We sell building toys online, to families with children from six up. Our customers own boxes of stud-and-tube bricks and ask for a small robot car that they can build on and drive from a phone. It runs indoors, on hard floors and short carpet, and must turn on the spot between chair legs. If the phone drops out, it must stop by itself. Children will lean on it, swap its wheels and pull large plates off it. It travels by parcel. A car that comes back should open for repair and close again unharmed.

It must fit the bricks: studs 8 mm apart, 4.88 mm across and 1.7 mm high; tubes 6.5 mm; height steps of 3.2 mm; cross axles 4.8 mm across with 1.8 mm arms. Bricks should also fit at both ends and underneath.

EN 71-1 and IEC 62115 apply: cells that a user can change are reached only with a tool, and the fastener stays with the toy.

The maker is a toy firm with a tool room, plastics, metal and wood shops and an assembly line. It buys castings, turned parts, textiles, rubber, wire goods, electronics and print from regular suppliers.

| Target | Value |
|---|---|
| Volume | 20,000 a year |
| Length, width, height | at most 115 x 135 x 55 mm |
| Mass, ready to run | at most 200 g |
| Load of bricks | 200 g, also at one end |
| Building area on top, in one plane | at least 40 studs |
| Speed, empty | at least 0.6 m/s |
| Supply | 6 V nominal, as in our other toys |
| Play before new or recharged cells | 2 h |
| Ground clearance | at least 4 mm |
| Press on the middle of the top | 150 N |
| Pull on the top | 100 N |
| Wheel pulls off at | 25 to 65 N |
| Phone range indoors | at least 8 m |
| Falls onto a hard floor | 0.85 m |

---

## A brick-sized body between four wheels

Forty studs need a deck of about 64 x 40 mm. I take 8 x 6, so 48 studs, on a body of 79.8 x 63.8 mm. A lower step at each end adds four studs in front and six behind. The wheels stand outside the body, with the axles 58 mm apart. The rear tyres are 49.5 mm across and the front ones 35 mm, so the deck leans 7.2 degrees nose down.

| Question | Taken | Rejected, and why |
|---|---|---|
| Turning | One motor for each rear wheel; front wheels free | Steered front wheels: at 30 degrees of lock the radius is 58/tan 30° = 100 mm, no turn on the spot. A single front castor: a press of 3 N on the deck's front corner stud tips the car (3 x 17 against 1.7 x 22 N mm) |
| Energy | Four AAA cells, 6 V | Four AA cells: 16 mm more length gives 120 mm, over the limit. One lithium cell: needs a converter to 6 V and a charger |
| Rear wheel's load | Own bearings in a carrier | On the gearbox shaft: 32 N x 21.6 mm = 690 N mm, or 260 MPa in 3 mm of steel, and all of it on the gearbox's bushes |
| Housing seam | 3.2 mm up, at a plate's height; the end steps rise a brick above it | At axle height: the seam would cut through the brick-high end steps |

## What leaning does to the axles

The 150 N on the deck falls 32.9 mm ahead of the rear axle, out of 57.5 mm along the floor. That puts 43 N on each front wheel and 32 N on each rear one.

Each front wheel sits on an acetal stub in two split bearings, 8.15 mm apart. The stub is weakest where its cross starts, 6 mm from the tyre's middle: 43 x 6 / 7.0 mm³ = 37 MPa, against a yield of about 65 MPa. Its inner end pushes the lower housing down with 43 x 15.3 / 8.15 = 81 N. This tries to open the seam, so one of the six housing screws stands near each inner bearing. The two stubs are separate, so that they can turn opposite ways in a spin.

## Rear drives that spare their gearboxes

An N20 gearmotor gives 300 rpm, 10 N mm steady and 40 N mm stalled. On a 49.5 mm tyre that is π x 49.5 x 5 = 778 mm/s.

With 200 g on the middle of the deck, a rear tyre carries about 0.9 N. At a friction of 0.9 it slips at 0.9 x 0.9 x 24.75 = 20 N mm. That is above the steady rating but half the stall, so with this load a blocked car spins its wheels and doesn't load its gears to the full.

The axle runs in two bearings in an ABS carrier. The carrier's tube passes through the side wall, and two cheeks run inward beside the motor to y = 7. There the housings hold them with 32 x 18.3 / 23 = 25 N. The cheeks also take the motor's torque on its flats. The axle slides on the D shaft and fits it closely only near the tip, so it passes torque and little bending.

## Cells behind a door

Between the rear carriers and the front stubs there are 48 mm. Four AAA cells at 10.8 mm pitch fit crosswise. They lie in a bay that is closed above but for narrow slits, so with the door open fingers reach the cells and their contacts only. The door is itself a 6 x 6 brick plate, with nine tubes in place of 25, so that it lets go of plates sooner. It hooks in by two tabs and closes with an M2 screw in a brass insert; a clip on the screw's neck keeps it on the door. A ribbon lifts the cells out.

## Materials and processes at 20,000 a year

| Pieces | Material | Process | What it asks of the shape |
|---|---|---|---|
| Housings, door | ABS | injection moulding | 1.5 mm walls, 1 degree of draft; none where bricks or studs grip |
| Rims, carriers | ABS | injection moulding | drawn along the axle |
| Drive and stub axles | acetal | injection moulding | parted along an arm of the cross; side core for the bore |
| Tyres | natural rubber | pressed in a mould | groove for the rim's ridge; 50 Shore A behind for grip, 70 in front against scrubbing |
| Battery contacts | DC01 steel, nickel plated | stamping | 0.3 mm, flat but for a dimple at each cell, with barbs |
| Cell springs | spring steel, nickel plated | coiling | 4.2 mm across, inside the cell's minus pole |
| Motor pads | foam | die cutting | flat, self-adhesive |
| Control board | FR4 | etching, reflow | 1.2 mm; fits round the front axles |

ABS holds the studs to ±0.04 mm. Acetal runs dry on it.

Bought in: gearmotors, capacitors, cells, switch, lamp, plugs and sockets, screws, clip, insert and ribbon.

## Wires and board

The board lies in the nose and reaches into the front step, which keeps its radio end away from motors and cells. The slide switch carries only 0.6 mA; it works the gates of two transistors, which switch the supply.

Four motor leads cross the bay's roof in slots 1 mm wide. The guides end 0.5 mm under the deck, too close for a 0.9 mm lead to slip out. The battery leads go to a plug of another size. No lead crosses a moving joint.

The motors stand back to back, 6.8 mm apart. Their 3 mm tags would leave only 0.8 mm between them, so they are splayed 60 degrees before soldering.

## Drives and board from above, then the cover

1. Solder the springs to their contacts and press all five contacts into the bay; thread the ribbon and melt in the insert.
2. Lay in the two drives, each with its axle and carrier.
3. Screw in the board, lay in the stub axles, solder the battery leads to their tags and plug in all leads.
4. Stick the pads into the upper housing. Press it on: its walls grip studs of the lower housing. Drive six screws from below.
5. Put in the cells, hook in the door and drive its screw.
6. Stretch the tyres onto the rims and push the wheels on.

For repair the six screws come out, and a coin in a notch under the front step levers the housings apart.

## Check against the brief

| Target | Verdict |
|---|---|
| Size | Met: 104 x 118.4 x 49.5 mm, over tyres, rims and front step |
| Mass | Met by estimate: 170 g; to be weighed |
| 200 g, also at one end | Met for tipping at rest, with the load centred low over the step: in front 200 x 18 against 170 x 34.5 g mm, behind 200 x 12.5 against 170 x 23. Driving is to be tested: a load on the front step leaves only about 0.2 N on each rear tyre, and with one on the rear step a hard start, or a hard stop in reverse, can lift the front wheels, so the firmware starts and brakes the motors over 1 s. At 0.78 m/s² the front wheels then stay down while car and load have their common centre less than 9.81 x (170 x 23 - 200 x 12.5)/(370 x 0.78) = 48 mm above the floor |
| Turning on the spot | Missed with the load on the front step; otherwise to be tested. With 200 g on the middle of the deck, and a friction of 0.6 in front, it needs an estimated 16 N mm a motor, over the steady rating, so how long a motor may turn the car before it gets too hot has to be worked out. With the load on the front step it fails for lack of grip. Rollers across the front rims might cure that, at a price; their number, size and bearings have to be worked out. I ask the buyer whether it must turn with all 200 g in front |
| 40 studs | Met: 48 |
| 0.6 m/s | Met at 6 V: 0.78 m/s at the motor's rated speed. Not shown with recharged cells: at 4 x 1.2 V about 0.78 x 4.8/6 = 0.62 m/s is left, to be measured; if it falls short, the gearmotors need a faster ratio |
| 6 V | Met: 4 x 1.5 V |
| 2 h | 1 Ah / 0.3 A = 3.3 h at most, since AAA cells give less than their nominal charge at such a current. Two hours take 0.6 Ah; to be tested |
| Clearance | Met: 5.3 mm at the nose |
| Short carpet | To be tested, also with the load on the front step: there the rear tyres push with only about 2 x 0.2 x 0.9 = 0.36 N, and the carpet's drag has to be measured against that |
| 150 N press | To be tested. I estimate a momentary 33 to 36 MPa in an axle carrier, against a yield of about 42: enough for a lean, not for a lasting load. If a carrier stays bent or cracks, it needs thicker walls |
| 100 N pull | 17 N a screw on average; to be tested. A plate pulled off the underside loads the door instead, which bears an estimated 75 N, less than the top must; if it tears off, a child can reach the cells. With all 25 tubes a 6 x 6 plate could pull as hard as that: 36 x 100/48 = 75 N, if 100 N is what the deck's 48 studs hold. The door has nine, so the plate's studs touch tubes and walls in 9 x 4 + 24 = 60 places, not in 25 x 4 + 24 = 124, and it comes off at an estimated 75 x 60/124 = 36 N. Plates hold less firmly there. A test must show that they come off well before the door gives way; if not, it must lose more tubes |
| Wheel pull-off | To be tested; set to 30 to 55 N at the mould's trial |
| Range, falls | To be tested |
| Parcel | Not shown: the packing isn't in the model yet, and has to be designed and drop-tested with the car in it |
| Stop on a lost link | To be tested; it rests on firmware, which takes the link for lost after 0.5 s without a message and then brings the car to rest over 1 s, in 0.78 x 0.5 + 0.78/2 = 0.78 m altogether |
| Cells behind a tool, fastener kept | Fastener: met by the captive screw. Tool: open until the door outlasts the pull of plates |
| Rest of EN 71-1 and IEC 62115 | To be tested. Protection of a stalled motor needs the firmware. If that hangs, the motor can overheat, so the board has a watchdog, apart from the controller: a transistor feeds both motors' bridges only while pulses from the firmware's main loop keep it on. They reach it through a capacitor, which blocks a steady level, so a hung controller cuts both motors off within 0.5 s |
| Fit with bricks | Met by size; grip to be tested. Under the door, bricks one stud wide hold only along its edges; farther in, tubes touch them on one side only |
| Opening for repair | To be tested |
| 20,000 a year | Moulds and dies suit it; to be proved on the line |

Trade-offs that I accept:

- The deck leans.
- Turns are timed, as the motors have no encoders.
- The screw bosses in the end steps are thick and may show sink.
- The pins that core the two side screw holes are slender, 1.7 mm across and 12.6 mm long.

The first shots will show the last two.

Open points, which hold up the release:

- The pull test of plates on the door.
- The packing, which has to be designed and drop-tested.
- The buyer's answer on turning. The model below has no rollers.

design.py (build123d, millimetres) builds the pieces and their assembly, and ends with product, the parts list, where each made piece names the folder of its shop programs. Its other words: bodies: what moves as one, the first standing still; joins: how the copies of a body hold; joints: a tree, each at 0 in the pose drawn; holds_by: the pair that keeps a setting, or hand, or load; flexible: thin and springy; rolls: how it runs on the floor; cables: drawn only; order: each copy with the way it comes from, and how far; show: about six seconds of the product at work; along: threaded on before the wire is fixed; in_place: wound, tied or threaded where it sits; carries: the load of its use; yearly: how many are made in a year; spec: the ratings, loads, sizes and flows of such a product; turn: leaves its place by turning; drives: what moves each axis; tools: tool points with their payload; tolerances: datums, sizes and fits that matter, by piece. Part 1 of 2:

FILE: design.py
"""App-controlled, brick-compatible robot car. Chassis coordinates: x forward, y to the left, z up from the underside."""
import math

from build123d import *


# Brick system: studs, tubes and cross axles of the stud-and-tube standard
PITCH = 8
PLATE = 3.2
BRICK_PLAY = 0.1  # a side
STUD_D = 4.88
STUD_H = 1.7
STUD_EDGE_R = 0.2
STUD_CORE_D = 2.4
TUBE_D = 6.5
TUBE_BORE = 4.6  # 0.2 under a brick's, so that the wall fills; studs grip the outside
TUBE_H = 1.8
CLUTCH_BAND = 0.04  # plus or minus, on studs
CROSS_D = 4.8
CROSS_ARM = 1.8
CROSS_GRIP = 0.03  # on the tips only; the hub pins are stoned at the trial of the mould until a wheel pulls off with 30 to 55 N
CROSS_GRIP_L = 3
LEAD_IN = 0.3

# Housings
WALL = 1.5
INSIDE_R = WALL / 2  # where walls meet inside
DRAFT = 1
RIB = 1.2
RIB_DRAFT = 0.5
SHUT_OFF = 3  # draft where the mould's halves shut on each other
DECK_STUDS = (8, 6)
HALF_L = 5 * PITCH - BRICK_PLAY
HALF_W = 4 * PITCH - BRICK_PLAY
HITCH_X = 5.5 * PITCH
HITCH_END = 6 * PITCH - BRICK_PLAY
HITCHES = ((1, 4), (-1, 6))  # end of the car, studs
SEAM_Z = PLATE
HITCH_Z = 4 * PLATE
CREASE_Z = 6 * PLATE
DECK_Z = 7 * PLATE
STUD_TOP_Z = SEAM_Z + STUD_H  # studs of the lower housing locate the upper by its walls
CLUTCH_Z = SEAM_Z + TUBE_H  # up to here those walls have no draft
SKIN_ROWS = ((SEAM_Z, 0), (HITCH_Z, 0.2), (CREASE_Z, 2.4), (DECK_Z, PITCH))  # height, set-back from the outline
ROOM_ROWS = ((SEAM_Z, WALL), (CLUTCH_Z, WALL), (12.5, 1.7), (18.2, 3.6), (DECK_Z - WALL, 8.4))
SEAM_BEVEL = 0.25
NAIL_SLOT_W = 24
NAIL_SLOT_X = 32.2
NAIL_SLOT_Z = 20.4
COIN_NOTCH_W = 8  # for repair: with the screws out, a coin here levers the upper housing off the studs that it grips
COIN_NOTCH_H = 1.5
COIN_NOTCH_X = 47.2
DECK_RIB_Y = 2 * PITCH  # ribs that prop the deck on the bay's roof
RIB_GAP = 0.1  # under ribs that hold or prop, so that the seam closes first

# Axles
AXLE_Z = 3 * PLATE
REAR_X = -31.5
FRONT_X = 26.5
REAR_Y = 49  # middle of the tyre
FRONT_Y = 46
REAR_TURN = {-1: 64, 1: 52}
FRONT_TURN = {-1: 105, 1: 61}
TONGUE_Y = HALF_W - SEAM_BEVEL  # tongues of the lower housing close the slots by which the upper goes over the axles
TONGUE_T = 1.9
TONGUE_LEAN = 5
TONGUE_PLAY = 0.15
BEARINGS = ((REAR_X, 11.4, 8.9), (FRONT_X, 9, 6.3))  # place, width of the tongue, bore
INNER_BEARING_Y = 21.6  # the stub axle's second bearing
INNER_CAP_W = 4.4
END_PLAY = (0.35, 0.15)  # inward, outward
JOURNAL_D = 6
STUB_COLLAR = (7.8, 1.2)  # diameter, length
STUB_CORE_D = 2.8
SLEEVE_D = 8
DRIVE_COLLAR = (7.2, 1.1)  # diameter, length
GATE_SUNK = 0.4  # a flat on that collar keeps the gate's vestige off the carrier
NOSE_JOURNAL_D = 5.5
BEARING_PLAY = 0.2  # on the diameter
BEARING_L = 3
SHAFT_PLAY = (0.1, 0.4)  # in the D bore, at the shaft's tip and at the mouth
SHAFT_LAND = 4.5
DRIVE_CORE_D = 2

# Wheels
TYRE_W = 20
RIM_W = 20.4
RIDGE_H = 0.6  # the ridge that locates the tyre
RIDGE_W = 1
TYRE_STRETCH = 0.02
FRONT_RIDGE_H = 0.5
TREAD_H = 0.9
TREAD_W = 1.8
SPOKES = 5
REAR_D = 49.5
REAR_TREADS = 36
REAR_RIM_D = 40.8
REAR_DISH = (19.2, 18.9, 18.1)  # inside radius at the lip, at the ledge and under it
REAR_HUB_D = 10.4
REAR_HUB_L = 9
BLADE_T = 1.3
BLADE_Z = (-3, REAR_HUB_L / 2)
BLADE_ANGLE = 13.5  # each side of a pair's middle
CROTCH_R = 7.2
CROTCH_BLEND_R = 1.4
CROTCH_CORE = (5.2, 1.8)  # radius of its place, diameter
FRONT_D = 35
FRONT_TREADS = 25
FRONT_RIM_D = 30.4
FRONT_DISH = (14.2, 13, 11.8, 13.6)  # inside radius at the lips, at the ledge, of the ring and behind it
FRONT_RING_Z = 4
FRONT_HUB_D = 7.4
FRONT_HUB_L = 12
SPOKE_Z = (-3, 4.7)
SPOKE_W = (2.2, 3.6)  # at the hub and at the socket
SPOKE_SOCKET_R = 11.2
SPOKE_SOCKET_D = 2.2
SPOKE_SOCKET_DEPTH = 5

# N20 micro metal gearmotor, standing on edge
MOTOR_W = 12
MOTOR_T = 10
GEARBOX_L = 9
CAN_L = 15
SHAFT_D = 3
SHAFT_FLAT = 2.5
SHAFT_L = 10
SHAFT_ROUND_L = 1
OUTPUT_BUSH = (4, 0.8)  # diameter, height
MOTOR_THREADS_APART = 9
TERMINAL = (0.4, 1.8, 3)  # thickness, width, length as sold
TERMINALS_APART = 8
TERMINAL_ROOT = 1  # stays straight
TERMINAL_SPLAY = 60  # degrees: the rest is bent outward before soldering, so that the tags of the two motors can't meet
MOTOR_Y = 27.4  # the gearbox's face
MOTOR_END_Y = MOTOR_Y - GEARBOX_L - CAN_L
SUPPRESSOR = (1.8, 3.6)  # diameter, length
SUPPRESSOR_WIRE = 0.5
SUPPRESSOR_Y = 1.35

# Axle carriers, and what holds them and the motors
CRADLE_PLAY = 0.1
MOTOR_END_PLAY = 0.2
CARRIER_TAIL_Y = 7
CARRIER_NOSE_Y = 43.5
CARRIER_TUBE_D = 8.8
CARRIER_HUB_D = 10.2
CHEEK_HALF_W = 6.3  # outside, at the tail
CHEEK_Z = 12.3
CHEEK_FIN_L = 5
LOCATOR_Z = 4.8
END_STOP = (-4, 13)  # behind the axle, top
PAD = (7, 10, 4)
PAD_CORNER_R = 1
PAD_SQUEEZE = 1
PAD_Z = AXLE_Z + MOTOR_W / 2 - PAD_SQUEEZE + PAD[2]  # its top

# Screws for plastics, 2.2 x 6
SCREW_D = 2.2
SCREW_L = 6
SCREW_HEAD = (4.2, 1.8)
PILOT_D = 1.7
CLEARANCE_D = 2.5
BOSS_D = 4.8

# Countersunk screws for plastics, 2 x 8: they keep the housing shut in play and while cells are changed
HOUSING_SCREW = (2, 8)
HOUSING_SCREW_PITCH = 0.9
HOUSING_SCREW_HEAD_D = 3.8
HOUSING_SCREW_SUNK = 0.1
HOUSING_PILOT_D = 1.7  # at the mouth; 1.6 at the screw's tip
M2_CLEARANCE_D = 2.4
CORNER_BOSS_D = 5.4
SIDE_SCREW_AT = (17, 28.3)  # close to the stub axles' inner bearings
SIDE_LUG = (4.4, 26.45, 17)  # width, inner face, top of the pilot hole

# Battery door with its captive screw
DOOR_STUDS = 6
DOOR_HALF = (23.6, 25.4)
DOOR_PLAY = 0.2
DOOR_SWING = 6  # degrees, until its tabs can be drawn out
DOOR_RIB_Z = 3.6
DOOR_BEAM = (-21, 5.2)  # place and top of a rib along the rear edge, which leads the pull of bricks to the screw
LEDGE_W = 1.1  # the step round the door's opening
LEDGE_Z = 4.4
TAB_Y = 7
TAB_W = 6
TAB_REACH = 2  # each way from the door's edge
TAB_T = 1.4
DOOR_SCREW_AT = (-25.5, 0)
DOOR_EAR_R = 2.9
DOOR_SCREW = (2, 8)
DOOR_SCREW_NECK = (1.5, 5.5)  # diameter, length: it slides 3.7 in its clip, and is free after 2.8
DOOR_SCREW_HEAD = (4, 1.6)
CLIP = (4, 0.4)  # DIN 6799 1.5: outside, thickness
CLIP_ROOM = (4.4, 5.9)  # diameter, top
INSERT = (3, 3)  # diameter, length; melted in from above, so that the screw draws it onto a shoulder
INSERT_TAPER = 1.5  # degrees, of its hole: what the knurl melts into
INSERT_Z = 10

# Closed bay for four AAA cells (IEC LR03), open to the door only
CELL_D = 10.3
CELL_L = 44.3
CELL_PIP = (3.7, 1.2)
CELL_PITCH = 10.8
CELL_Z = 9
SADDLE_R = 5.3
SADDLE_Y = 12
SADDLE_Z = 11.5
BAY_HALF_L = 21.8
BAY_Z = 14.6
ROOF_Z = 15.9
BAY_CORNER_R = RIB / 2  # inside, between the roof and the long walls
RIBBON = (8, 0.2)  # width, thickness
RIBBON_X = 20.3  # where it goes through the roof
RIBBON_Y = -7
RIBBON_LAP = 10
RIBBON_TAIL = 22
CONTACT_H = 11.2
CONTACT_T = 0.3
CONTACT_SLOT = 0.4
CONTACT_CORNER_R = 1
BARB = (0.35, 1.2)  # how far it stands out, distance from the roof
BARB_GRIP = 0.15  # a side: the barbs cut this far into the flanks of their slot
DIMPLE = (2, 0.7)  # top, height; its foot centres the spring
TAG = (3.2, 4.3)  # width, height
CONTACT_HOLE_D = 1.5  # takes the die's pilot, and on a tag the lead
LIP_W = 3.2
SPRING_WIRE = 0.4
SPRING_D = 4.2  # inside the flat of the cell's minus pole, which IEC 60086-2 gives as 4.3 across at least
SPRING_FITTED = 4.2
SPRING_FREE = 8.5
SPRING_COILS = 4
CONTACT_Y = (DIMPLE[1] + CELL_L + SPRING_FITTED) / 2 + CONTACT_T  # the contacts' backs
CELL_X = [CELL_PITCH * (k - 1.5) for k in range(4)]
MINUS_SIDE = (-1, 1, -1, 1)  # of each cell, from the rear
LINKS = ((-CELL_PITCH, 1), (0, -1), (CELL_PITCH, 1))  # x, side
END_CONTACTS = ((CELL_X[0], -1), (CELL_X[3], -1))

# Leads, 28 AWG
LEAD_D = 0.9
LEAD_SLOT_W = 1
LEAD_GUIDE_X = (-12, 2)
LEAD_GUIDE_Z = 20.4  # too close under the deck for a lead to leave
MOTOR_LANE_Y = 1.6  # the ways over the bay's roof
BATTERY_LANE_Y = -20

# Control board and what stands on it
BOARD_T = 1.2
BOARD_Z = 7.2
BOARD_HALF = ((23.2, 20.6), (30.9, 20.6), (31.8, 21.5), (31.8, 29.5), (37.85, 29.5), (37.85, 13.5), (40.2, 13.5), (40.2, 10), (42, 8.2), (45.8, 8.2))  # left half of the outline
BOARD_CORNER_R = 0.6
BOARD_SCREWS = ((35.3, -26.5), (35.3, 26.5))
BOARD_LEDGE_X = 24.6
BOARD_LEDGE_Y = (-18, 0, 18)
SWITCH_AT = (4 * PITCH, -PITCH)  # in the place of a tube
SWITCH_BODY = (8.5, 3.7, 3.5)
SWITCH_LEVER = (2, 1.5, 3)
SWITCH_TRAVEL = 2
SWITCH_PIN_PITCH = 2.5
SWITCH_PIN_L = 3.2
LAMP_AT = (28, -12.2)
LAMP_D = 3
LAMP_PIN_PITCH = 2.54
LAMP_HOLE_D = 3.4
PIN_HOLE_D = 0.9
PIN_L = 2.6
BATTERY_SOCKET = dict(at=(26.7, -16.6), poles=2, pitch=2, hole=0.75, back=-2.8, front=1.7, length=5.9, height=6, mated=8)  # JST PH
MOTOR_SOCKET = dict(at=(25.2, 12.4), poles=4, pitch=1.5, hole=0.73, back=-1.3, front=2.2, length=7.5, height=4.5, mated=5.6)  # JST ZH
SHROUD = (0.5, 1.5)  # wall, floor
PLUG_KEY_W = 1.2
PLUG_GRIP = 0.02

RAKE = math.degrees(math.asin((REAR_D - FRONT_D) / 2 / (FRONT_X - REAR_X)))  # the small front wheels tip the nose down
CHASSIS = Pos(REAR_X, 0, REAR_D / 2) * Rot(0, RAKE, 0) * Pos(-REAR_X, 0, -AXLE_Z)
SIDES = (-1, 1)  # right, left
RISING = (Align.CENTER, Align.CENTER, Align.MIN)
HANGING = (Align.CENTER, Align.CENTER, Align.MAX)


def slope(degrees):
    return math.tan(math.radians(degrees))


def row(count, pitch=PITCH):
    return [pitch * (k - (count - 1) / 2) for k in range(count)]


def hitch_half(studs):
    return studs * PITCH / 2 - BRICK_PLAY


DECK_PLACES = [(x, y) for x in row(DECK_STUDS[0]) for y in row(DECK_STUDS[1])]
HITCH_PLACES = [(end * HITCH_X, y) for end, studs in HITCHES for y in row(studs)]
CORNER_PLACES = [(end * HITCH_X, side * row(studs)[-1]) for end, studs in HITCHES for side in SIDES]
INNER_STUD_PLACES = [*CORNER_PLACES, *[(-HITCH_X, y) for y in row(4)]]
SIDE_SCREW_PLACES = [(SIDE_SCREW_AT[0], side * SIDE_SCREW_AT[1]) for side in SIDES]
HOUSING_SCREW_PLACES = CORNER_PLACES + SIDE_SCREW_PLACES
TUBE_PLACES = [*[(end * 4 * PITCH, y) for end in SIDES for y in row(7) if (end * 4 * PITCH, y) != SWITCH_AT],
               *[(end * 5 * PITCH, y) for end, studs in HITCHES for y in row(studs - 1)]]
DOOR_TUBE_PLACES = [(x, y) for x in row(DOOR_STUDS // 2, 2 * PITCH) for y in row(DOOR_STUDS // 2, 2 * PITCH)]  # every second one: each stud touches one tube, so that plates come off before the door does
OPENING_X, OPENING_Y = (half + DOOR_PLAY for half in DOOR_HALF)
THRUST_Y = TONGUE_Y - TONGUE_T
DRIVE_Y = MOTOR_Y + MOTOR_END_PLAY  # the drive axle's inner end
CARRIER_PARTING = DRIVE_COLLAR[1] + END_PLAY[1]  # at the face that takes the collar's thrust
STUB_Y = INNER_BEARING_Y - END_PLAY[1]  # the stub axle's inner end
STUB_COLLAR_Y = THRUST_Y - END_PLAY[1] - STUB_COLLAR[1]
PAD_Y = MOTOR_END_Y + CAN_L - PAD[1] / 2
TERMINAL_BEND = Vector(TERMINALS_APART / 2, -TERMINAL_ROOT)  # from the middle of the can's end
TERMINAL_LEG = Vector(0, TERMINAL_ROOT - TERMINAL[2]).rotate(Axis.Z, TERMINAL_SPLAY)


# Sketches that several pieces share

def patch(z, x0, x1, y0, y1):
    """A level rectangle between its edges."""
    with BuildSketch(Plane.XY.offset(z)) as sketch:
        with Locations(((x0 + x1) / 2, (y0 + y1) / 2)):
            Rectangle(abs(x1 - x0), abs(y1 - y0))
    return sketch.sketch


def discs(z, d, places=((0, 0),)):
    """Level circles."""
    with BuildSketch(Plane.XY.offset(z)) as sketch:
        with Locations(*places):
            Circle(d / 2)
    return sketch.sketch


def cross(z, d=CROSS_D, arm=CROSS_ARM):
    """The section of a brick-system cross axle."""
    with BuildSketch(Plane.XY.offset(z)) as sketch:
        Rectangle(2 * d, arm)
        Rectangle(arm, 2 * d)
        Circle(d / 2, mode=Mode.INTERSECT)
    return sketch.sketch


def half_section(points):
    """A profile of (radius, z) to revolve."""
    with BuildSketch(Plane.XZ) as sketch:
        with BuildLine():
            Polyline(*points, close=True)
        make_face()
    return sketch.sketch


def across(y):
    """An upright plane across the axles; it faces right."""
    return Plane.XZ.offset(-y)


def floor_plan(z, inset=0):
    """The outline of body and hitches."""
    with BuildSketch(Plane.XY.offset(z)) as sketch:
        Rectangle(2 * (HALF_L - inset), 2 * (HALF_W - inset))
        for end, studs in HITCHES:
            with Locations((end * (HITCH_END - inset) / 2, 0)):
                Rectangle(HITCH_END - inset, 2 * (hitch_half(studs) - inset))
    return sketch.sketch


def tongue(x, half, top, y):
    """A tongue with leaning flanks, from the seam up."""
    foot = half + (top - SEAM_Z) * slope(TONGUE_LEAN)
    with BuildSketch(across(y)) as sketch:
        Polygon((x - foot, SEAM_Z), (x + foot, SEAM_Z), (x + half, top), (x - half, top), align=None)
    return sketch.sketch


def tubes(places):
    """The underside's tubes, which grip between four studs."""
    with BuildSketch() as sketch:
        with Locations(*places):
            Circle(TUBE_D / 2)
            Circle(TUBE_BORE / 2, mode=Mode.SUBTRACT)
    return sketch.sketch


def door_outline(z, more=0):
    """The battery door with the ear for its screw."""
    with BuildSketch(Plane.XY.offset(z)) as sketch:
        Rectangle(2 * (DOOR_HALF[0] + more), 2 * (DOOR_HALF[1] + more))
        with Locations(DOOR_SCREW_AT):
            Circle(DOOR_EAR_R + more)
            Rectangle(DOOR_EAR_R + more, 2 * (DOOR_EAR_R + more), align=(Align.MIN, Align.CENTER))
    return sketch.sketch


def axle_bore(x, d, y):
    with BuildSketch(across(y)) as sketch:
        with Locations((x, AXLE_Z)):
            Circle(d / 2)
    return sketch.sketch


# Housings

def stud():
    with BuildPart() as knob:
        Cylinder(STUD_D / 2, STUD_H, align=RISING)
        fillet(knob.edges().sort_by(Axis.Z)[-1], STUD_EDGE_R)
    return knob.part


def shell_form(rows, corner_r=0):
    """The body's faceted block, through rows of height and set-back; corner_r rounds its corners and creases."""
    with BuildPart() as form:
        loft([patch(z, back - HALF_L, HALF_L - back, back - HALF_W, HALF_W - back) for z, back in rows], ruled=True)
        if corner_r:
            upright_walls = form.edges().filter_by(Plane.XY).filter_by_position(Axis.Z, 0, HITCH_Z)
            fillet(form.edges() - upright_walls, corner_r)
    return form.part


def housing_skin():
    """The outside of the upper housing."""
    knob = stud()
    with BuildPart() as skin:
        add(shell_form(SKIN_ROWS))
        for end, studs in HITCHES:
            extrude(patch(SEAM_Z, 0, end * HITCH_END, -hitch_half(studs), hitch_half(studs)), HITCH_Z - SEAM_Z, taper=DRAFT)
        extrude(patch(NAIL_SLOT_Z, NAIL_SLOT_X, HALF_L, -NAIL_SLOT_W / 2, NAIL_SLOT_W / 2), PLATE, mode=Mode.SUBTRACT)
        with Locations(*[(x, y, DECK_Z) for x, y in DECK_PLACES], *[(x, y, HITCH_Z) for x, y in HITCH_PLACES]):
            add(knob)
    return skin.part


def hanging_rib(x0, x1, y0, y1, tip):
    """A drafted rib that hangs from the deck."""
    with BuildPart() as wall:
        extrude(patch(tip, x0, x1, y0, y1), DECK_Z - tip, taper=-RIB_DRAFT)
    return wall.part


def holding_ribs():
    """What the upper housing brings down on bearings, carriers, pads and bay."""
    bore = BEARINGS[1][2]
    flank = CHEEK_HALF_W + CRADLE_PLAY
    with BuildPart() as ribs:
        for side in SIDES:
            add(hanging_rib(FRONT_X - INNER_CAP_W / 2, FRONT_X + INNER_CAP_W / 2, side * INNER_BEARING_Y, side * (INNER_BEARING_Y + WALL), AXLE_Z + bore / 4))
        extrude(axle_bore(FRONT_X, bore, 0), HALF_W, both=True, mode=Mode.SUBTRACT)
        for side in SIDES:
            for x, wide, _ in BEARINGS:  # thrust faces
                extrude(patch(AXLE_Z, x - wide / 2, x + wide / 2, side * THRUST_Y, side * HALF_W), wide / 2 + 1, taper=-RIB_DRAFT)
            for end, outer in ((-1, flank + RIB / 2), (1, flank)):  # on the cheeks' tails; the rear fin runs into the wall
                add(hanging_rib(REAR_X + end * (flank - RIB), REAR_X + end * outer, side * CARRIER_TAIL_Y, side * (CARRIER_TAIL_Y + CHEEK_FIN_L), CHEEK_Z + RIB_GAP))
            for y in row(3, PAD[1] / 2 - RIB):
                add(hanging_rib(REAR_X - PAD[0], REAR_X + PAD[0] / 2, side * PAD_Y + y - RIB / 2, side * PAD_Y + y + RIB / 2, PAD_Z))
            add(hanging_rib(-BAY_HALF_L, BAY_HALF_L, side * DECK_RIB_Y - RIB / 2, side * DECK_RIB_Y + RIB / 2, ROOF_Z + RIB_GAP))
    return ribs.part


def hitch_room(end, studs):
    """The hollow of a hitch, rounded under its ceiling."""
    edges = (0, end * (HITCH_END - WALL), WALL - hitch_half(studs), hitch_half(studs) - WALL)
    with BuildPart() as room:
        extrude(patch(SEAM_Z, *edges), CLUTCH_Z - SEAM_Z)
        extrude(patch(CLUTCH_Z, *edges), HITCH_Z - WALL - CLUTCH_Z, taper=DRAFT)
        fillet(room.edges().group_by(Axis.Z)[-1], INSIDE_R)
    return room.part


def nail_slot_wall():
    """The wall behind and under the nail slot, rounded into the deck."""
    back, floor, ceiling = NAIL_SLOT_X - WALL, NAIL_SLOT_Z - WALL, DECK_Z - WALL
    with BuildPart() as wall:
        with BuildSketch(across(0)) as section:
            Polygon((back, floor), (HALF_L, floor), (HALF_L, DECK_Z), (back - WALL, DECK_Z), (back - WALL, ceiling), (back, ceiling), align=None)
            fillet(section.vertices().sort_by_distance((back, ceiling, 0))[0], INSIDE_R)
            fillet(section.vertices().sort_by_distance((back, floor, 0))[0], INSIDE_R)
        extrude(amount=NAIL_SLOT_W / 2 + WALL, both=True)
    return wall.part


def housing_room():
    """The hollow of the upper housing."""
    ceiling = HITCH_Z - WALL
    lug_w, lug_y, pilot_z = SIDE_LUG
    with BuildPart() as room:
        add(shell_form(ROOM_ROWS, INSIDE_R))
        for end, studs in HITCHES:
            add(hitch_room(end, studs))
        add(nail_slot_wall(), mode=Mode.SUBTRACT)
        extrude(discs(DECK_Z - WALL, STUD_CORE_D, DECK_PLACES), STUD_H)
        extrude(discs(ceiling, STUD_CORE_D, [place for place in HITCH_PLACES if place not in CORNER_PLACES]), STUD_H)
        add(holding_ribs(), mode=Mode.SUBTRACT)
        extrude(discs(STUD_TOP_Z, CORNER_BOSS_D, CORNER_PLACES), ceiling - STUD_TOP_Z, taper=-DRAFT, mode=Mode.SUBTRACT)
        for x, y in CORNER_PLACES:  # each boss joins its corner fully
            extrude(patch(STUD_TOP_Z, x, x + math.copysign(PITCH / 2, x), y, y + math.copysign(PITCH / 2, y)), ceiling - STUD_TOP_Z, mode=Mode.SUBTRACT)
        for side in SIDES:
            add(hanging_rib(SIDE_SCREW_AT[0] - lug_w / 2, SIDE_SCREW_AT[0] + lug_w / 2, side * lug_y, side * HALF_W, LEDGE_Z), mode=Mode.SUBTRACT)
        for places, mouth, top in ((CORNER_PLACES, STUD_TOP_Z, HITCH_Z), (SIDE_SCREW_PLACES, LEDGE_Z, pilot_z)):
            extrude(discs(mouth, HOUSING_PILOT_D, places), top - mouth, taper=RIB_DRAFT)
            with Locations(*[(x, y, mouth) for x, y in places]):
                Cone(HOUSING_PILOT_D / 2 + LEAD_IN, HOUSING_PILOT_D / 2 - LEAD_IN, 2 * LEAD_IN, align=RISING)
    return room.part


def axle_slots(reach=HALF_W + 1):
    """The slots by which the upper housing goes over the axles and their tongues."""
    start = THRUST_Y - WALL
    with BuildPart() as slots:
        for x, wide, bore in BEARINGS:
            for side in SIDES:
                extrude(tongue(x, wide / 2 + TONGUE_PLAY, AXLE_Z, side * start), reach - start, (0, side, 0))
                extrude(axle_bore(x, bore, side * start), reach - start, (0, side, 0))
    return slots.part


def make_upper_housing():
    with BuildPart() as housing:
        add(housing_skin())
        add(housing_room(), mode=Mode.SUBTRACT)
        add(axle_slots(), mode=Mode.SUBTRACT)
    return housing.part


def rib(x0, x1, y0, y1, top, foot=SEAM_Z):
    """A drafted rib that stands on the floor."""
    with BuildPart() as wall:
        extrude(patch(foot, x0, x1, y0, y1), top - foot, taper=RIB_DRAFT)
    return wall.part


def bearing_tongues():
    """Half bores: one under each axle carrier's tube, and two under each stub axle."""
    with BuildPart() as outlines:
        for x, wide, _ in BEARINGS:
            extrude(tongue(x, wide / 2, AXLE_Z - TONGUE_PLAY, 0), HALF_W, both=True)
    with BuildPart() as tongues:
        for side in SIDES:
            add(rib(-HALF_L, HALF_L, side * THRUST_Y, side * TONGUE_Y, DECK_Z))
            add(rib(BAY_HALF_L + RIB / 2, HALF_L, side * INNER_BEARING_Y, side * (INNER_BEARING_Y + TONGUE_T), DECK_Z))
        add(outlines.part, mode=Mode.INTERSECT)
        for side in SIDES:
            add(rib(FRONT_X - RIB / 2, FRONT_X + RIB / 2, side * (INNER_BEARING_Y + WALL / 2), side * (TONGUE_Y - WALL / 2), LOCATOR_Z))
        for x, _, bore in BEARINGS:
            extrude(axle_bore(x, bore, 0), HALF_W, both=True, mode=Mode.SUBTRACT)
    return tongues.part


def drive_seats():
    """Seats for the motors and for the tails of the axle carriers, corners that locate those tails, and the motors' end stop."""
    seat_z, flank = AXLE_Z - MOTOR_W / 2, CHEEK_HALF_W + 1.5 * CRADLE_PLAY
    tail, end = CARRIER_TAIL_Y - CRADLE_PLAY, MOTOR_END_Y - MOTOR_END_PLAY
    with BuildPart() as seats:
        for side in SIDES:
            add(rib(REAR_X - flank - RIB / 2, REAR_X + flank + RIB / 2, side * (tail - RIB / 2), side * (tail + RIB), seat_z))
            for y in (MOTOR_Y - GEARBOX_L, MOTOR_Y - WALL):
                add(rib(REAR_X - MOTOR_T / 2 + LEAD_IN, REAR_X + MOTOR_T / 2 - LEAD_IN, side * y, side * (y + RIB), seat_z))
            for end_way in SIDES:
                outer = REAR_X + end_way * (flank + RIB)
                add(rib(REAR_X + end_way * flank, outer, side * (tail - RIB), side * (tail + CHEEK_FIN_L), LOCATOR_Z))
                add(rib(REAR_X + end_way * (MOTOR_T / 2 - LEAD_IN), outer, side * (tail - RIB), side * tail, LOCATOR_Z))
        add(rib(REAR_X + END_STOP[0], REAR_X + END_STOP[0] + RIB, -end, end, END_STOP[1]))
    return seats.part


def cell_bay():
    """The bay from outside: the step round the door, walls and roof, the door screw's boss, and slotted guides for the leads."""
    outer_x, outer_y = BAY_HALF_L + RIB, CONTACT_Y + RIB + 0.1
    with BuildPart() as hood:
        add(rib(-outer_x, outer_x, -outer_y, outer_y, ROOF_Z))
        fillet(hood.edges().group_by(Axis.Z)[-1].filter_by(Axis.Y), BAY_CORNER_R + RIB)
    with BuildPart() as bay:
        extrude(door_outline(SEAM_Z, DOOR_PLAY + LEDGE_W), LEDGE_Z - SEAM_Z)
        for side in SIDES:
            y = side * TAB_Y
            extrude(patch(SEAM_Z, BAY_HALF_L, HALF_L, y - TAB_W / 2 - DOOR_PLAY, y + TAB_W / 2 + DOOR_PLAY), PLATE, mode=Mode.SUBTRACT)
            add(rib(SIDE_SCREW_AT[0] - BOSS_D / 2, SIDE_SCREW_AT[0] + BOSS_D / 2, side * OPENING_Y, side * (HALF_W - WALL - DOOR_PLAY), LEDGE_Z))
        add(hood.part)
        extrude(discs(SEAM_Z, 2 * (MOTOR_END_Y - MOTOR_END_PLAY), [DOOR_SCREW_AT]), INSERT_Z - SEAM_Z, taper=RIB_DRAFT)
        for x in LEAD_GUIDE_X:
            for lanes in ((-MOTOR_LANE_Y, MOTOR_LANE_Y), (BATTERY_LANE_Y,)):
                add(rib(x - RIB / 2, x + RIB / 2, lanes[0] - LEAD_SLOT_W / 2 - RIB, lanes[-1] + LEAD_SLOT_W / 2 + RIB, LEAD_GUIDE_Z, ROOF_Z))
                for y in lanes:
                    extrude(patch(ROOF_Z, x - RIB, x + RIB, y - LEAD_SLOT_W / 2, y + LEAD_SLOT_W / 2), DECK_Z - ROOF_Z, taper=-RIB_DRAFT, mode=Mode.SUBTRACT)
    return bay.part


def bay_room():
    """The room for the cells, round the saddles and the lips that hold the contacts."""
    lip, deep = CONTACT_Y - CONTACT_SLOT, SEAM_Z - BAY_Z
    long = BAY_HALF_L + deep * slope(RIB_DRAFT)
    with BuildPart() as saddles:
        for side in SIDES:
            extrude(patch(BAY_Z, -HALF_L, HALF_L, side * SADDLE_Y - RIB / 2, side * SADDLE_Y + RIB / 2), SADDLE_Z - BAY_Z, taper=RIB_DRAFT)
        with BuildSketch(across(0)):
            with Locations(*[(x, CELL_Z + CELL_D / 2 - SADDLE_R) for x in CELL_X]):
                Circle(SADDLE_R)
        extrude(amount=CONTACT_Y, both=True, mode=Mode.SUBTRACT)
    with BuildPart() as room:
        extrude(patch(BAY_Z, -long, long, -CONTACT_Y, CONTACT_Y), deep, taper=-RIB_DRAFT)
        fillet(room.edges().group_by(Axis.Z)[-1].filter_by(Axis.Y), BAY_CORNER_R)
        add(saddles.part, mode=Mode.SUBTRACT)
        for side in SIDES:
            for x in row(5, CELL_PITCH):
                if (x, side) not in LINKS:
                    for edges in ((x - RIB / 2, x + RIB / 2, side * (lip - RIB / 2), side * (CONTACT_Y + RIB / 2)), (x - LIP_W / 2, x + LIP_W / 2, side * (lip - RIB), side * lip)):
                        extrude(patch(BAY_Z, *edges), LEDGE_Z - BAY_Z, taper=RIB_DRAFT, mode=Mode.SUBTRACT)
    return room.part


def top_side_cuts(reach=HITCH_END + 1):
    """The coin notch, and the pilot holes and openings that come from above."""
    x, y = SWITCH_AT
    long, wide = SWITCH_LEVER[0] + SWITCH_TRAVEL + 1, SWITCH_LEVER[1] + 1
    with BuildPart() as cuts:
        extrude(patch(SEAM_Z - COIN_NOTCH_H, COIN_NOTCH_X, reach, -COIN_NOTCH_W / 2, COIN_NOTCH_W / 2), PLATE, taper=-SHUT_OFF)
        extrude(patch(TUBE_H, x - long / 2, x + long / 2, y - wide / 2, y + wide / 2), SEAM_Z - TUBE_H)  # for the switch's lever
        extrude(discs(TUBE_H, LAMP_HOLE_D, [LAMP_AT]), SEAM_Z - TUBE_H)  # for the lamp
        extrude(discs(TUBE_H, PILOT_D, BOARD_SCREWS), BOARD_Z - TUBE_H, taper=-RIB_DRAFT)
        with Locations(*[(x, y, BOARD_Z) for x, y in BOARD_SCREWS]):
            Cone(PILOT_D / 2, PILOT_D / 2 + LEAD_IN, LEAD_IN, align=HANGING)
        extrude(discs(INSERT_Z, INSERT[0], [DOOR_SCREW_AT]), -INSERT[1], taper=INSERT_TAPER)
        extrude(discs(INSERT_Z, M2_CLEARANCE_D, [DOOR_SCREW_AT]), CLIP_ROOM[1] - INSERT_Z)
        for x, side in END_CONTACTS:  # for the tags and for the ribbon
            extrude(patch(BAY_Z, x - TAG[0] / 2 - DOOR_PLAY, x + TAG[0] / 2 + DOOR_PLAY, side * CONTACT_Y, side * (CONTACT_Y - RIB)), ROOF_Z - BAY_Z)
        extrude(patch(BAY_Z, RIBBON_X - RIB / 2, RIBBON_X + RIB / 2, RIBBON_Y - RIBBON[0] / 2 - DOOR_PLAY, RIBBON_Y + RIBBON[0] / 2 + DOOR_PLAY), ROOF_Z - BAY_Z)
    return cuts.part


def underside_cores():
    """The door's opening with the bay over it, the rooms for the door's tabs and clip, and the housing screws' countersunk holes."""
    head_r, hole_r = HOUSING_SCREW_HEAD_D / 2 + HOUSING_SCREW_SUNK, M2_CLEARANCE_D / 2
    with BuildPart() as cores:
        extrude(door_outline(0, DOOR_PLAY), SEAM_Z)
        add(bay_room())
        for side in SIDES:
            half = TAB_W / 2 + DOOR_PLAY
            extrude(patch(SEAM_Z, BAY_HALF_L - RIB, DOOR_HALF[0], side * TAB_Y - half, side * TAB_Y + half), TAB_T + LEAD_IN, taper=SHUT_OFF)
        extrude(discs(SEAM_Z, CLIP_ROOM[0], [DOOR_SCREW_AT]), CLIP_ROOM[1] - SEAM_Z, taper=DRAFT)
        for places, top in ((CORNER_PLACES, STUD_TOP_Z), (SIDE_SCREW_PLACES, LEDGE_Z)):
            extrude(discs(top, M2_CLEARANCE_D, places), TUBE_H - top, taper=-DRAFT)
        with Locations(*[(x, y, TUBE_H) for x, y in HOUSING_SCREW_PLACES]):
            Cone(head_r, hole_r, head_r - hole_r, align=RISING)
    return cores.part


def make_lower_housing():
    knob = stud()
    clutch = DOOR_STUDS * PITCH / 2 + BRICK_PLAY + WALL
    with BuildPart() as housing:
        extrude(floor_plan(0), SEAM_Z)
        chamfer(housing.edges().group_by(Axis.Z)[-1], SEAM_BEVEL)
        # the underside takes studs like a brick-system plate
        extrude(floor_plan(0, WALL), TUBE_H, mode=Mode.SUBTRACT)
        extrude(tubes(TUBE_PLACES), TUBE_H)
        extrude(patch(0, -clutch, clutch, -OPENING_Y, OPENING_Y), TUBE_H)
        with Locations(*[(x, y, SEAM_Z) for x, y in INNER_STUD_PLACES]):
            add(knob)
        add(bearing_tongues())
        add(drive_seats())
        add(cell_bay())
        extrude(discs(SEAM_Z, BOSS_D, BOARD_SCREWS), BOARD_Z - SEAM_Z, taper=RIB_DRAFT)
        for y in BOARD_LEDGE_Y:
            add(rib(BAY_HALF_L + RIB / 2, BOARD_LEDGE_X, y - RIB / 2, y + RIB / 2, BOARD_Z))
        add(top_side_cuts(), mode=Mode.SUBTRACT)
        add(underside_cores(), mode=Mode.SUBTRACT)
    return housing.part


def make_battery_door():
    """A brick-system plate of 6 x 6 that hooks in by two tabs, with ribs that keep the cells in their saddles."""
    skirt, clutch = DOOR_HALF[0], DOOR_STUDS * PITCH / 2 - BRICK_PLAY - WALL
    beam, beam_z = DOOR_BEAM
    with BuildPart() as door:
        extrude(door_outline(TUBE_H), SEAM_Z - TUBE_H)
        extrude(patch(TUBE_H, -skirt, skirt, -skirt, skirt), -TUBE_H, taper=DOOR_SWING)
        extrude(patch(0, -clutch, clutch, -clutch, clutch), TUBE_H, mode=Mode.SUBTRACT)
        extrude(tubes(DOOR_TUBE_PLACES), TUBE_H)
        add(rib(beam - RIB / 2, beam + RIB / 2, -CELL_L / 2, CELL_L / 2, beam_z))
        for side in SIDES:
            add(rib(beam, CELL_X[-1] + PLATE, side * SADDLE_Y - RIB / 2, side * SADDLE_Y + RIB / 2, DOOR_RIB_Z))
            extrude(patch(SEAM_Z, skirt - TAB_REACH, skirt + TAB_REACH, side * TAB_Y - TAB_W / 2, side * TAB_Y + TAB_W / 2), TAB_T, taper=DOOR_SWING)
        extrude(discs(TUBE_H, M2_CLEARANCE_D, [DOOR_SCREW_AT]), SEAM_Z - TUBE_H, mode=Mode.SUBTRACT)
        extrude(discs(0, CLIP_ROOM[0], [DOOR_SCREW_AT]), TUBE_H, mode=Mode.SUBTRACT)
    return door.part


def make_motor_pad():
    """Soft sponge that keeps a motor on its seats with about 2 N, drawn free: the motor squeezes it by a quarter."""
    with BuildPart() as pad:
        with BuildSketch():
            RectangleRounded(PAD[0], PAD[1], PAD_CORNER_R)
        extrude(amount=PAD[2])
    return pad.part


# Wheels and axles; z points outward

def cross_hole(length):
    """A cross hole about z = 0: it grips in the middle, and opens with draft to a lead-in at each mouth."""
    mouth = length / 2 - LEAD_IN
    opened = 2 * (mouth - CROSS_GRIP_L / 2) * slope(DRAFT)
    half = [(CROSS_GRIP_L / 2, 0), (mouth, opened), (length / 2, opened + LEAD_IN)]
    with BuildPart() as hole:
        loft([cross(z, CROSS_D - CROSS_GRIP + more, CROSS_ARM + more) for z, more in [*[(-z, more) for z, more in reversed(half)], *half]], ruled=True)
    return hole.part


def cross_end(start, end):
    """A length of cross axle with a chamfered tip."""
    r = CROSS_D / 2
    with BuildPart() as axle:
        extrude(cross(start), end - start)
        revolve(half_section([(r - 2 * LEAD_IN, end), (r + LEAD_IN, end - 3 * LEAD_IN), (r + LEAD_IN, end)]), Axis.Z, mode=Mode.SUBTRACT)
    return axle.part


def tyre_seat(d, ridge=RIDGE_H):
    """A rim's outside from lip to lip, with the ridge in the middle."""
    root = d / 2 + RIM_W / 2 * slope(DRAFT)
    half = [(d / 2, RIM_W / 2), (root, RIDGE_W / 2 + ridge), (d / 2 + ridge, RIDGE_W / 2)]
    return half + [(r, -z) for r, z in reversed(half)]


def crotch_cores():
    """The root of each pair of blades is hollowed from the inner side."""
    r, long = CROTCH_CORE[1] / 2, REAR_HUB_L - WALL
    with BuildPart() as cores:
        with Locations((0, 0, -REAR_HUB_L / 2)), PolarLocations(CROTCH_CORE[0], SPOKES):
            Cone(r, r - long * slope(DRAFT), long, align=RISING)
    return cores.part


def make_rear_rim():
    lip, ledge, ring = REAR_DISH
    dish = [(ring, REAR_HUB_L / 2), (ledge, REAR_HUB_L / 2), (lip, RIM_W / 2)]
    waist = (ring - REAR_HUB_L / 2 * slope(DRAFT), 0)
    crotch = CROTCH_R + 0.6 * CROTCH_BLEND_R
    with BuildPart() as rim:
        revolve(half_section([*tyre_seat(REAR_RIM_D), *[(r, -z) for r, z in reversed(dish)], waist, *dish]), Axis.Z)
        extrude(discs(0, REAR_HUB_D), REAR_HUB_L / 2, both=True, taper=RIB_DRAFT)
        for turn in range(0, 360, 360 // SPOKES):
            for z in BLADE_Z:
                for way in SIDES:
                    with BuildSketch():
                        Rectangle(ledge, BLADE_T, turn + way * BLADE_ANGLE, align=(Align.MIN, Align.CENTER))
                    extrude(amount=z, taper=RIB_DRAFT)
                with BuildSketch():
                    Polygon((0, 0), *[(crotch, way * crotch * slope(BLADE_ANGLE)) for way in SIDES], align=None, rotation=turn)
                    with PolarLocations(CROTCH_R + CROTCH_BLEND_R, 1, turn):
                        Circle(CROTCH_BLEND_R, mode=Mode.SUBTRACT)
                extrude(amount=z, taper=RIB_DRAFT)
        add(crotch_cores(), mode=Mode.SUBTRACT)
        add(cross_hole(REAR_HUB_L), mode=Mode.SUBTRACT)
    return rim.part


def spoke_sockets():
    with BuildPart() as sockets:
        with Locations((0, 0, SPOKE_Z[1])), PolarLocations(SPOKE_SOCKET_R, SPOKES):
            Cone(SPOKE_SOCKET_D / 2 - SPOKE_SOCKET_DEPTH * slope(DRAFT), SPOKE_SOCKET_D / 2, SPOKE_SOCKET_DEPTH, align=HANGING)
    return sockets.part


def make_front_rim():
    lip, ledge, ring, barrel = FRONT_DISH
    back, face = SPOKE_Z
    root, tip = (w / 2 for w in SPOKE_W)
    flank = [(CROSS_D / 2, root), (SPOKE_SOCKET_R, tip), (lip, tip)]
    inside = [(lip, -RIM_W / 2), (barrel, FRONT_RING_Z - WALL), (ring, FRONT_RING_Z - WALL), (ring, FRONT_RING_Z), (ledge, FRONT_RING_Z), (lip, RIM_W / 2)]
    with BuildPart() as rim:
        revolve(half_section(tyre_seat(FRONT_RIM_D, FRONT_RIDGE_H) + inside), Axis.Z)
        for way in SIDES:
            extrude(discs(FRONT_RING_Z, FRONT_HUB_D), way * FRONT_HUB_L / 2 - FRONT_RING_Z, taper=RIB_DRAFT)
        for turn in range(0, 360, 360 // SPOKES):
            with BuildSketch(Plane.XY.offset(FRONT_RING_Z)):
                Polygon(*[(x, -y) for x, y in flank], *reversed(flank), align=None, rotation=turn)
            extrude(amount=back - FRONT_RING_Z, taper=RIB_DRAFT)
        with BuildSketch(Plane.XY.offset(FRONT_RING_Z)):
            with PolarLocations(0, SPOKES):
                Polygon(*[(x, -y) for x, y in flank[:2]], *reversed(flank[:2]), align=None)
            with PolarLocations(SPOKE_SOCKET_R, SPOKES):
                Circle(tip - 0.1)
        extrude(amount=face - FRONT_RING_Z)
        add(spoke_sockets(), mode=Mode.SUBTRACT)
        add(cross_hole(FRONT_HUB_L), mode=Mode.SUBTRACT)
    return rim.part


def tread(d, count):
    """A tyre's outline with its crosswise ribs."""
    root = d / 2 - TREAD_H
    with BuildSketch() as sketch:
        Circle(root)
        with PolarLocations(root, count):
            Rectangle(4 * TREAD_H, TREAD_W)
        Circle(d / 2, mode=Mode.INTERSECT)
    return sketch.sketch


def tyre(d, treads, rim_d, ridge):
    """A ribbed rubber ring, drawn with its bore as moulded: it is stretched onto the rim, and its groove takes the rim's ridge."""
    bore = rim_d / 2 * (1 - TYRE_STRETCH)
    groove = [(bore, RIDGE_W / 2 + ridge), (bore + ridge, RIDGE_W / 2)]
    with BuildPart() as ring:
        extrude(tread(d, treads), TYRE_W / 2, both=True)
        revolve(half_section([(0, TYRE_W), (bore, TYRE_W), *groove, *[(r, -z) for r, z in reversed(groove)], (bore, -TYRE_W), (0, -TYRE_W)]), Axis.Z, mode=Mode.SUBTRACT)
    return ring.part


def make_rear_tyre():
    """Soft rubber, 50 Shore A, for grip."""
    return tyre(REAR_D, REAR_TREADS, REAR_RIM_D, RIDGE_H)


def make_front_tyre():
    """Harder rubber, 70 Shore A: it scrubs sideways in a turn."""
    return tyre(FRONT_D, FRONT_TREADS, FRONT_RIM_D, FRONT_RIDGE_H)


def shaft_section(z, play):
    """The D of the gearmotor's 3 mm shaft."""
    with BuildSketch(Plane.XY.offset(z)) as sketch:
        Circle((SHAFT_D + play) / 2)
        with Locations((0, SHAFT_FLAT - SHAFT_D / 2 + play / 2)):
            Rectangle(2 * SHAFT_D, SHAFT_D, align=(Align.CENTER, Align.MIN), mode=Mode.SUBTRACT)
    return sketch.sketch


def shaft_bore():
    """A sliding D bore that is close at the shaft's tip only, so that torque passes it but no bending or thrust."""
    close, wide = SHAFT_PLAY
    recess_r, recess_l = (OUTPUT_BUSH[0] + LEAD_IN) / 2, OUTPUT_BUSH[1] + CRADLE_PLAY
    floor, hub = SHAFT_L + LEAD_IN, REAR_Y - REAR_HUB_L / 2 - DRIVE_Y
    with BuildPart() as bore:
        loft([shaft_section(recess_l, wide), shaft_section(floor - SHAFT_LAND, close), shaft_section(floor, close)], ruled=True)
        revolve(half_section([(0, 0), (recess_r, 0), (recess_r, recess_l), (0, recess_l + recess_r)]), Axis.Z)
        extrude(discs(floor, DRIVE_CORE_D), hub - WALL - floor, taper=DRAFT)
    return bore.part


def make_drive_axle():
    """A collar, two journals and a cross axle. The collar floats between the carrier and the gearbox's front plate, which backs it while a wheel is pushed on."""
    hub, tip = (y - DRIVE_Y for y in (REAR_Y - REAR_HUB_L / 2, REAR_Y + TYRE_W / 2))
    collar_r, collar_l = DRIVE_COLLAR[0] / 2, DRIVE_COLLAR[1]
    step = collar_l + BEARING_L
    with BuildPart() as axle:
        revolve(half_section([(0, 0), (collar_r, 0), (collar_r, collar_l), (JOURNAL_D / 2, collar_l), (JOURNAL_D / 2, step), (NOSE_JOURNAL_D / 2, step + 2 * LEAD_IN),
                              (NOSE_JOURNAL_D / 2, hub - LEAD_IN), (NOSE_JOURNAL_D / 2 - LEAD_IN, hub), (0, hub)]), Axis.Z)
        extrude(patch(0, -collar_r, collar_r, -collar_r, GATE_SUNK - collar_r), collar_l, mode=Mode.SUBTRACT)
        add(cross_end(hub, tip))
        add(shaft_bore(), mode=Mode.SUBTRACT)
    return axle.part


def carrier_bore():
    """The room for the drive axle's collar, and its two bearings."""
    collar_r, thrust, nose = (DRIVE_COLLAR[0] + LEAD_IN) / 2, CARRIER_PARTING, CARRIER_NOSE_Y - DRIVE_Y
    inner_r, outer_r = ((d + BEARING_PLAY) / 2 for d in (JOURNAL_D, NOSE_JOURNAL_D))
    opened = BEARING_L * slope(RIB_DRAFT)
    with BuildPart() as bore:
        revolve(half_section([(0, 0), (collar_r + thrust * slope(DRAFT), 0), (collar_r, thrust), (inner_r + opened, thrust), (inner_r, thrust + BEARING_L),
                              (outer_r + opened, nose - BEARING_L), (outer_r, nose), (0, nose)]), Axis.Z)
    return bore.part


def make_axle_carrier():
    """A tube with both bearings of a drive axle. Its cheeks take the motor's torque on the flats, and lead the wheel's bending into the housings."""
    tail, parting, face, nose = CARRIER_TAIL_Y - DRIVE_Y, CARRIER_PARTING, THRUST_Y - CRADLE_PLAY / 2 - DRIVE_Y, CARRIER_NOSE_Y - DRIVE_Y
    grown = (parting - tail) * slope(RIB_DRAFT)
    plate = patch(parting, -CHEEK_HALF_W - grown, CHEEK_HALF_W + grown, -MOTOR_W / 2 - grown, CHEEK_Z - AXLE_Z + grown)
    gap, tube_r, hub_r = MOTOR_T / 2 + CRADLE_PLAY, CARRIER_TUBE_D / 2, CARRIER_HUB_D / 2
    with BuildPart() as carrier:
        extrude(plate, tail - parting, taper=RIB_DRAFT)
        extrude(plate, face - parting, taper=DRAFT)
        revolve(half_section([(0, 0), (hub_r - parting * slope(DRAFT), 0), (hub_r, parting), (tube_r, face), (tube_r - (nose - face) * slope(DRAFT), nose), (0, nose)]), Axis.Z)
        extrude(patch(0, -gap, gap, -MOTOR_W, MOTOR_W), tail, taper=-RIB_DRAFT, mode=Mode.SUBTRACT)
        add(carrier_bore(), mode=Mode.SUBTRACT)
    return carrier.part


def stub_core():
    with BuildPart() as core:
        extrude(discs(0, STUB_CORE_D), FRONT_Y - FRONT_HUB_L / 2 - WALL - STUB_Y, taper=RIB_DRAFT)
    return core.part


def make_stub_axle():
    """A cored journal and a cross axle. Its collar takes the pull on the wheel and its sleeve the push, both on the housing's side wall."""
    collar, sleeve, hub, tip = (y - STUB_Y for y in (STUB_COLLAR_Y, TONGUE_Y + END_PLAY[0], FRONT_Y - FRONT_HUB_L / 2, FRONT_Y + FRONT_HUB_L / 2))
    r, collar_r, collar_end = JOURNAL_D / 2, STUB_COLLAR[0] / 2, collar + STUB_COLLAR[1]
    with BuildPart() as axle:
        revolve(half_section([(0, 0), (r, 0), (r, collar), (collar_r, collar), (collar_r, collar_end), (r, collar_end), (r, sleeve), (SLEEVE_D / 2, sleeve),
                              (SLEEVE_D / 2, hub - LEAD_IN), (SLEEVE_D / 2 - LEAD_IN, hub), (0, hub)]), Axis.Z)
        add(cross_end(hub, tip))
        add(stub_core(), mode=Mode.SUBTRACT)
    return axle.part

# Battery contacts; y is up from the bay's ceiling, z points at the cells

def contact_outline(cells, tag=False):
    """The blank's corners (x, y, radius), with a barb on each edge that bites into the slot."""
    wide = cells * CELL_PITCH / 2 - RIB / 2 + BARB_GRIP
    edge = wide - BARB[0]
    half = [(edge, -CONTACT_H, CONTACT_CORNER_R), (edge, -BARB[1] - 1 - BARB[0], 0), (wide, -BARB[1] - 1, 0), (wide, -BARB[1], 0), (edge - BARB[0], 0, LEAD_IN)]
    if tag:
        half += [(TAG[0] / 2, 0, LEAD_IN / 2), (TAG[0] / 2, TAG[1], CONTACT_CORNER_R)]
    return half + [(-x, y, r) for x, y, r in reversed(half)]


def dimple_places(cells):
    return [(x, CELL_Z - BAY_Z) for x in row(cells, CELL_PITCH)]


def contact_hole(tag):
    return (0, TAG[1] - TAG[0] / 2 if tag else CELL_Z - BAY_Z)


def contact(cells, tag):
    corners = contact_outline(cells, tag)
    top, high = DIMPLE
    with BuildPart() as plate:
        with BuildSketch() as blank:
            Polygon(*[(x, y) for x, y, _ in corners], align=None)
            for x, y, r in corners:
                if r:
                    fillet(blank.vertices().sort_by_distance((x, y, 0))[0], r)
            with Locations(contact_hole(tag)):
                Circle(CONTACT_HOLE_D / 2, mode=Mode.SUBTRACT)
        extrude(amount=CONTACT_T)
        for z, mode in ((CONTACT_T, Mode.ADD), (0, Mode.SUBTRACT)):
            with Locations(*[(x, y, z) for x, y in dimple_places(cells)]):
                Cone(top / 2 + high, top / 2, high, align=RISING, mode=mode)
    return plate.part


def make_link_contact():
    return contact(2, False)


def make_end_contact():
    return contact(1, True)


def make_cell_spring():
    """The room that the coil takes as fitted; it presses the cell with 5 N."""
    with BuildPart() as spring:
        Cylinder(SPRING_D / 2, SPRING_FITTED, align=RISING)
        Cylinder(SPRING_D / 2 - SPRING_WIRE, SPRING_FITTED, align=RISING, mode=Mode.SUBTRACT)
    return spring.part


# Control board

BOARD_OUTLINE = [(x, -y) for x, y in BOARD_HALF] + list(reversed(BOARD_HALF))
SWITCH_PINS = [(SWITCH_AT[0] + x, SWITCH_AT[1]) for x in row(3, SWITCH_PIN_PITCH)]
LAMP_PINS = [(LAMP_AT[0] + x, LAMP_AT[1]) for x in row(2, LAMP_PIN_PITCH)]


def socket_pins(kind):
    return [(kind["at"][0], kind["at"][1] + y) for y in row(kind["poles"], kind["pitch"])]


def board_outline():
    with BuildSketch() as outline:
        Polygon(*BOARD_OUTLINE, align=None)
        fillet(outline.vertices(), BOARD_CORNER_R)
    return outline.sketch


def make_control_board():
    with BuildPart() as board:
        extrude(board_outline(), BOARD_T)
        extrude(discs(0, CLEARANCE_D, BOARD_SCREWS), BOARD_T, mode=Mode.SUBTRACT)
        extrude(discs(0, PIN_HOLE_D, SWITCH_PINS + LAMP_PINS), BOARD_T, mode=Mode.SUBTRACT)
        for kind in (BATTERY_SOCKET, MOTOR_SOCKET):
            extrude(discs(0, kind["hole"], socket_pins(kind)), BOARD_T, mode=Mode.SUBTRACT)
    return board.part


# Bought parts

def make_gearmotor():
    end = -GEARBOX_L - CAN_L
    tag_t, tag_w, _ = TERMINAL
    tag = [Vector(TERMINALS_APART / 2, 0), TERMINAL_BEND, TERMINAL_BEND + TERMINAL_LEG]
    with BuildPart() as motor:
        Box(MOTOR_W, MOTOR_T, 1.5, align=HANGING)  # front plate
        with Locations((0, 0, 1 - GEARBOX_L)):
            Box(MOTOR_W, MOTOR_T, 1, align=HANGING)  # back plate
        with Locations(*[(way * (MOTOR_W / 2 - 1.1), way * (1.1 - MOTOR_T / 2), -0.5) for way in SIDES]):
            Cylinder(1, GEARBOX_L - 1, align=HANGING)  # posts
        with Locations((-1.8, -1.8, 0.8 - GEARBOX_L)):
            Cylinder(2.9, 3.2, align=RISING)
        Cylinder(OUTPUT_BUSH[0] / 2, OUTPUT_BUSH[1], align=RISING)
        Cylinder(SHAFT_D / 2 + 0.03, 4, mode=Mode.SUBTRACT)
        with Locations(*[(x, 0, 0) for x in row(2, MOTOR_THREADS_APART)]):
            Cylinder(0.8, 4, mode=Mode.SUBTRACT)
        with BuildSketch(Plane.XY.offset(-GEARBOX_L)):
            Circle(MOTOR_W / 2)
            Rectangle(MOTOR_W + 1, MOTOR_T, mode=Mode.INTERSECT)
        extrude(amount=-CAN_L)
        with Locations((0, 0, end)):
            Cylinder(2.5, 1, align=HANGING)  # rear bearing
        for way in SIDES:  # tags, as splayed
            with BuildSketch(Plane.XZ):
                with BuildLine():
                    FilletPolyline(*[(way * corner.X, end + corner.Y) for corner in tag], radius=tag_t)
                trace(line_width=tag_t)
            extrude(amount=tag_w / 2, both=True)
    return motor.part


def make_gearmotor_shaft():
    with BuildPart() as shaft:
        extrude(discs(-GEARBOX_L / 2, SHAFT_D), SHAFT_L + GEARBOX_L / 2)
        extrude(patch(SHAFT_ROUND_L, -SHAFT_D, SHAFT_D, SHAFT_FLAT - SHAFT_D / 2, SHAFT_D), SHAFT_L, mode=Mode.SUBTRACT)
        with BuildSketch(Plane.XY.offset(-GEARBOX_L / 2)):
            Circle(3.3)
            with PolarLocations(3.5, 22):
                Rectangle(0.9, 0.5)  # teeth of the last gear
        extrude(amount=2.8)
    return shaft.part


def make_suppressor():
    """Its wires are bent to lie along the roots of the motor's tags."""
    half, reach = (TERMINALS_APART - TERMINAL[0] - SUPPRESSOR_WIRE) / 2, MOTOR_END_Y - TERMINAL_ROOT / 2 - SUPPRESSOR_Y
    with BuildPart() as capacitor:
        Cylinder(SUPPRESSOR[0] / 2, SUPPRESSOR[1], rotation=(0, 90, 0))
        fillet(capacitor.edges().filter_by(GeomType.CIRCLE), 0.5)
        with BuildLine(Plane.XZ) as wire:
            FilletPolyline((-half, reach), (-half, 0), (half, 0), (half, reach), radius=SUPPRESSOR_WIRE)
        sweep(discs(reach, SUPPRESSOR_WIRE, [(-half, 0)]), wire.line)
    return capacitor.part


def make_cell():
    with BuildPart() as cell:
        Cylinder(CELL_D / 2, CELL_L - CELL_PIP[1], align=RISING)
        fillet(cell.edges().filter_by(GeomType.CIRCLE), 0.5)
        Cylinder(CELL_PIP[0] / 2, CELL_L, align=RISING)
    return cell.part


def make_screw():
    head_d, head_h = SCREW_HEAD
    with BuildPart() as screw:
        revolve(half_section([(0, -SCREW_L), (0.2, -SCREW_L), (SCREW_D / 2, 1.8 - SCREW_L), (SCREW_D / 2, 0), (head_d / 2, 0), (head_d / 2, head_h), (0, head_h)]), Axis.Z)
        fillet(screw.edges().filter_by(GeomType.CIRCLE).sort_by(Axis.Z)[-1], 0.8)
        extrude(cross(head_h, 2.2, 0.5), -1.1, mode=Mode.SUBTRACT)
    return screw.part


def make_housing_screw():
    (d, long), head_r = HOUSING_SCREW, HOUSING_SCREW_HEAD_D / 2
    with BuildPart() as screw:
        revolve(half_section([(0, -long), (d / 2 - 0.4, -long), (d / 2, 0.8 - long), (d / 2, d / 2 - head_r), (head_r, 0), (0, 0)]), Axis.Z)
        extrude(cross(0, 1.8, 0.45), -0.8, mode=Mode.SUBTRACT)
    return screw.part


def make_door_screw():
    (d, long), (neck_d, neck_l), (head_d, head_h) = DOOR_SCREW, DOOR_SCREW_NECK, DOOR_SCREW_HEAD
    with BuildPart() as screw:
        revolve(half_section([(0, -long), (d / 2 - 0.2, -long), (d / 2, 0.2 - long), (d / 2, -neck_l), (neck_d / 2, -neck_l), (neck_d / 2, 0),
                              (head_d / 2, 0), (head_d / 2, head_h), (0, head_h)]), Axis.Z)
        fillet(screw.edges().filter_by(GeomType.CIRCLE).sort_by(Axis.Z)[-1], 0.8)
        extrude(cross(head_h, 2.2, 0.5), -1.1, mode=Mode.SUBTRACT)
    return screw.part


def make_retaining_clip():
    outside, thick = CLIP
    with BuildPart() as clip:
        with BuildSketch():
            Circle(outside / 2)
            Circle(DOOR_SCREW_NECK[0] / 2, mode=Mode.SUBTRACT)
            Rectangle(outside, 0.85 * DOOR_SCREW_NECK[0], align=(Align.MIN, Align.CENTER), mode=Mode.SUBTRACT)
        extrude(amount=thick)
    return clip.part


def make_door_insert():
    with BuildPart() as insert:
        Cylinder(INSERT[0] / 2, INSERT[1], align=HANGING)
        Cylinder(DOOR_SCREW[0] / 2, INSERT[1], align=HANGING, mode=Mode.SUBTRACT)
    return insert.part
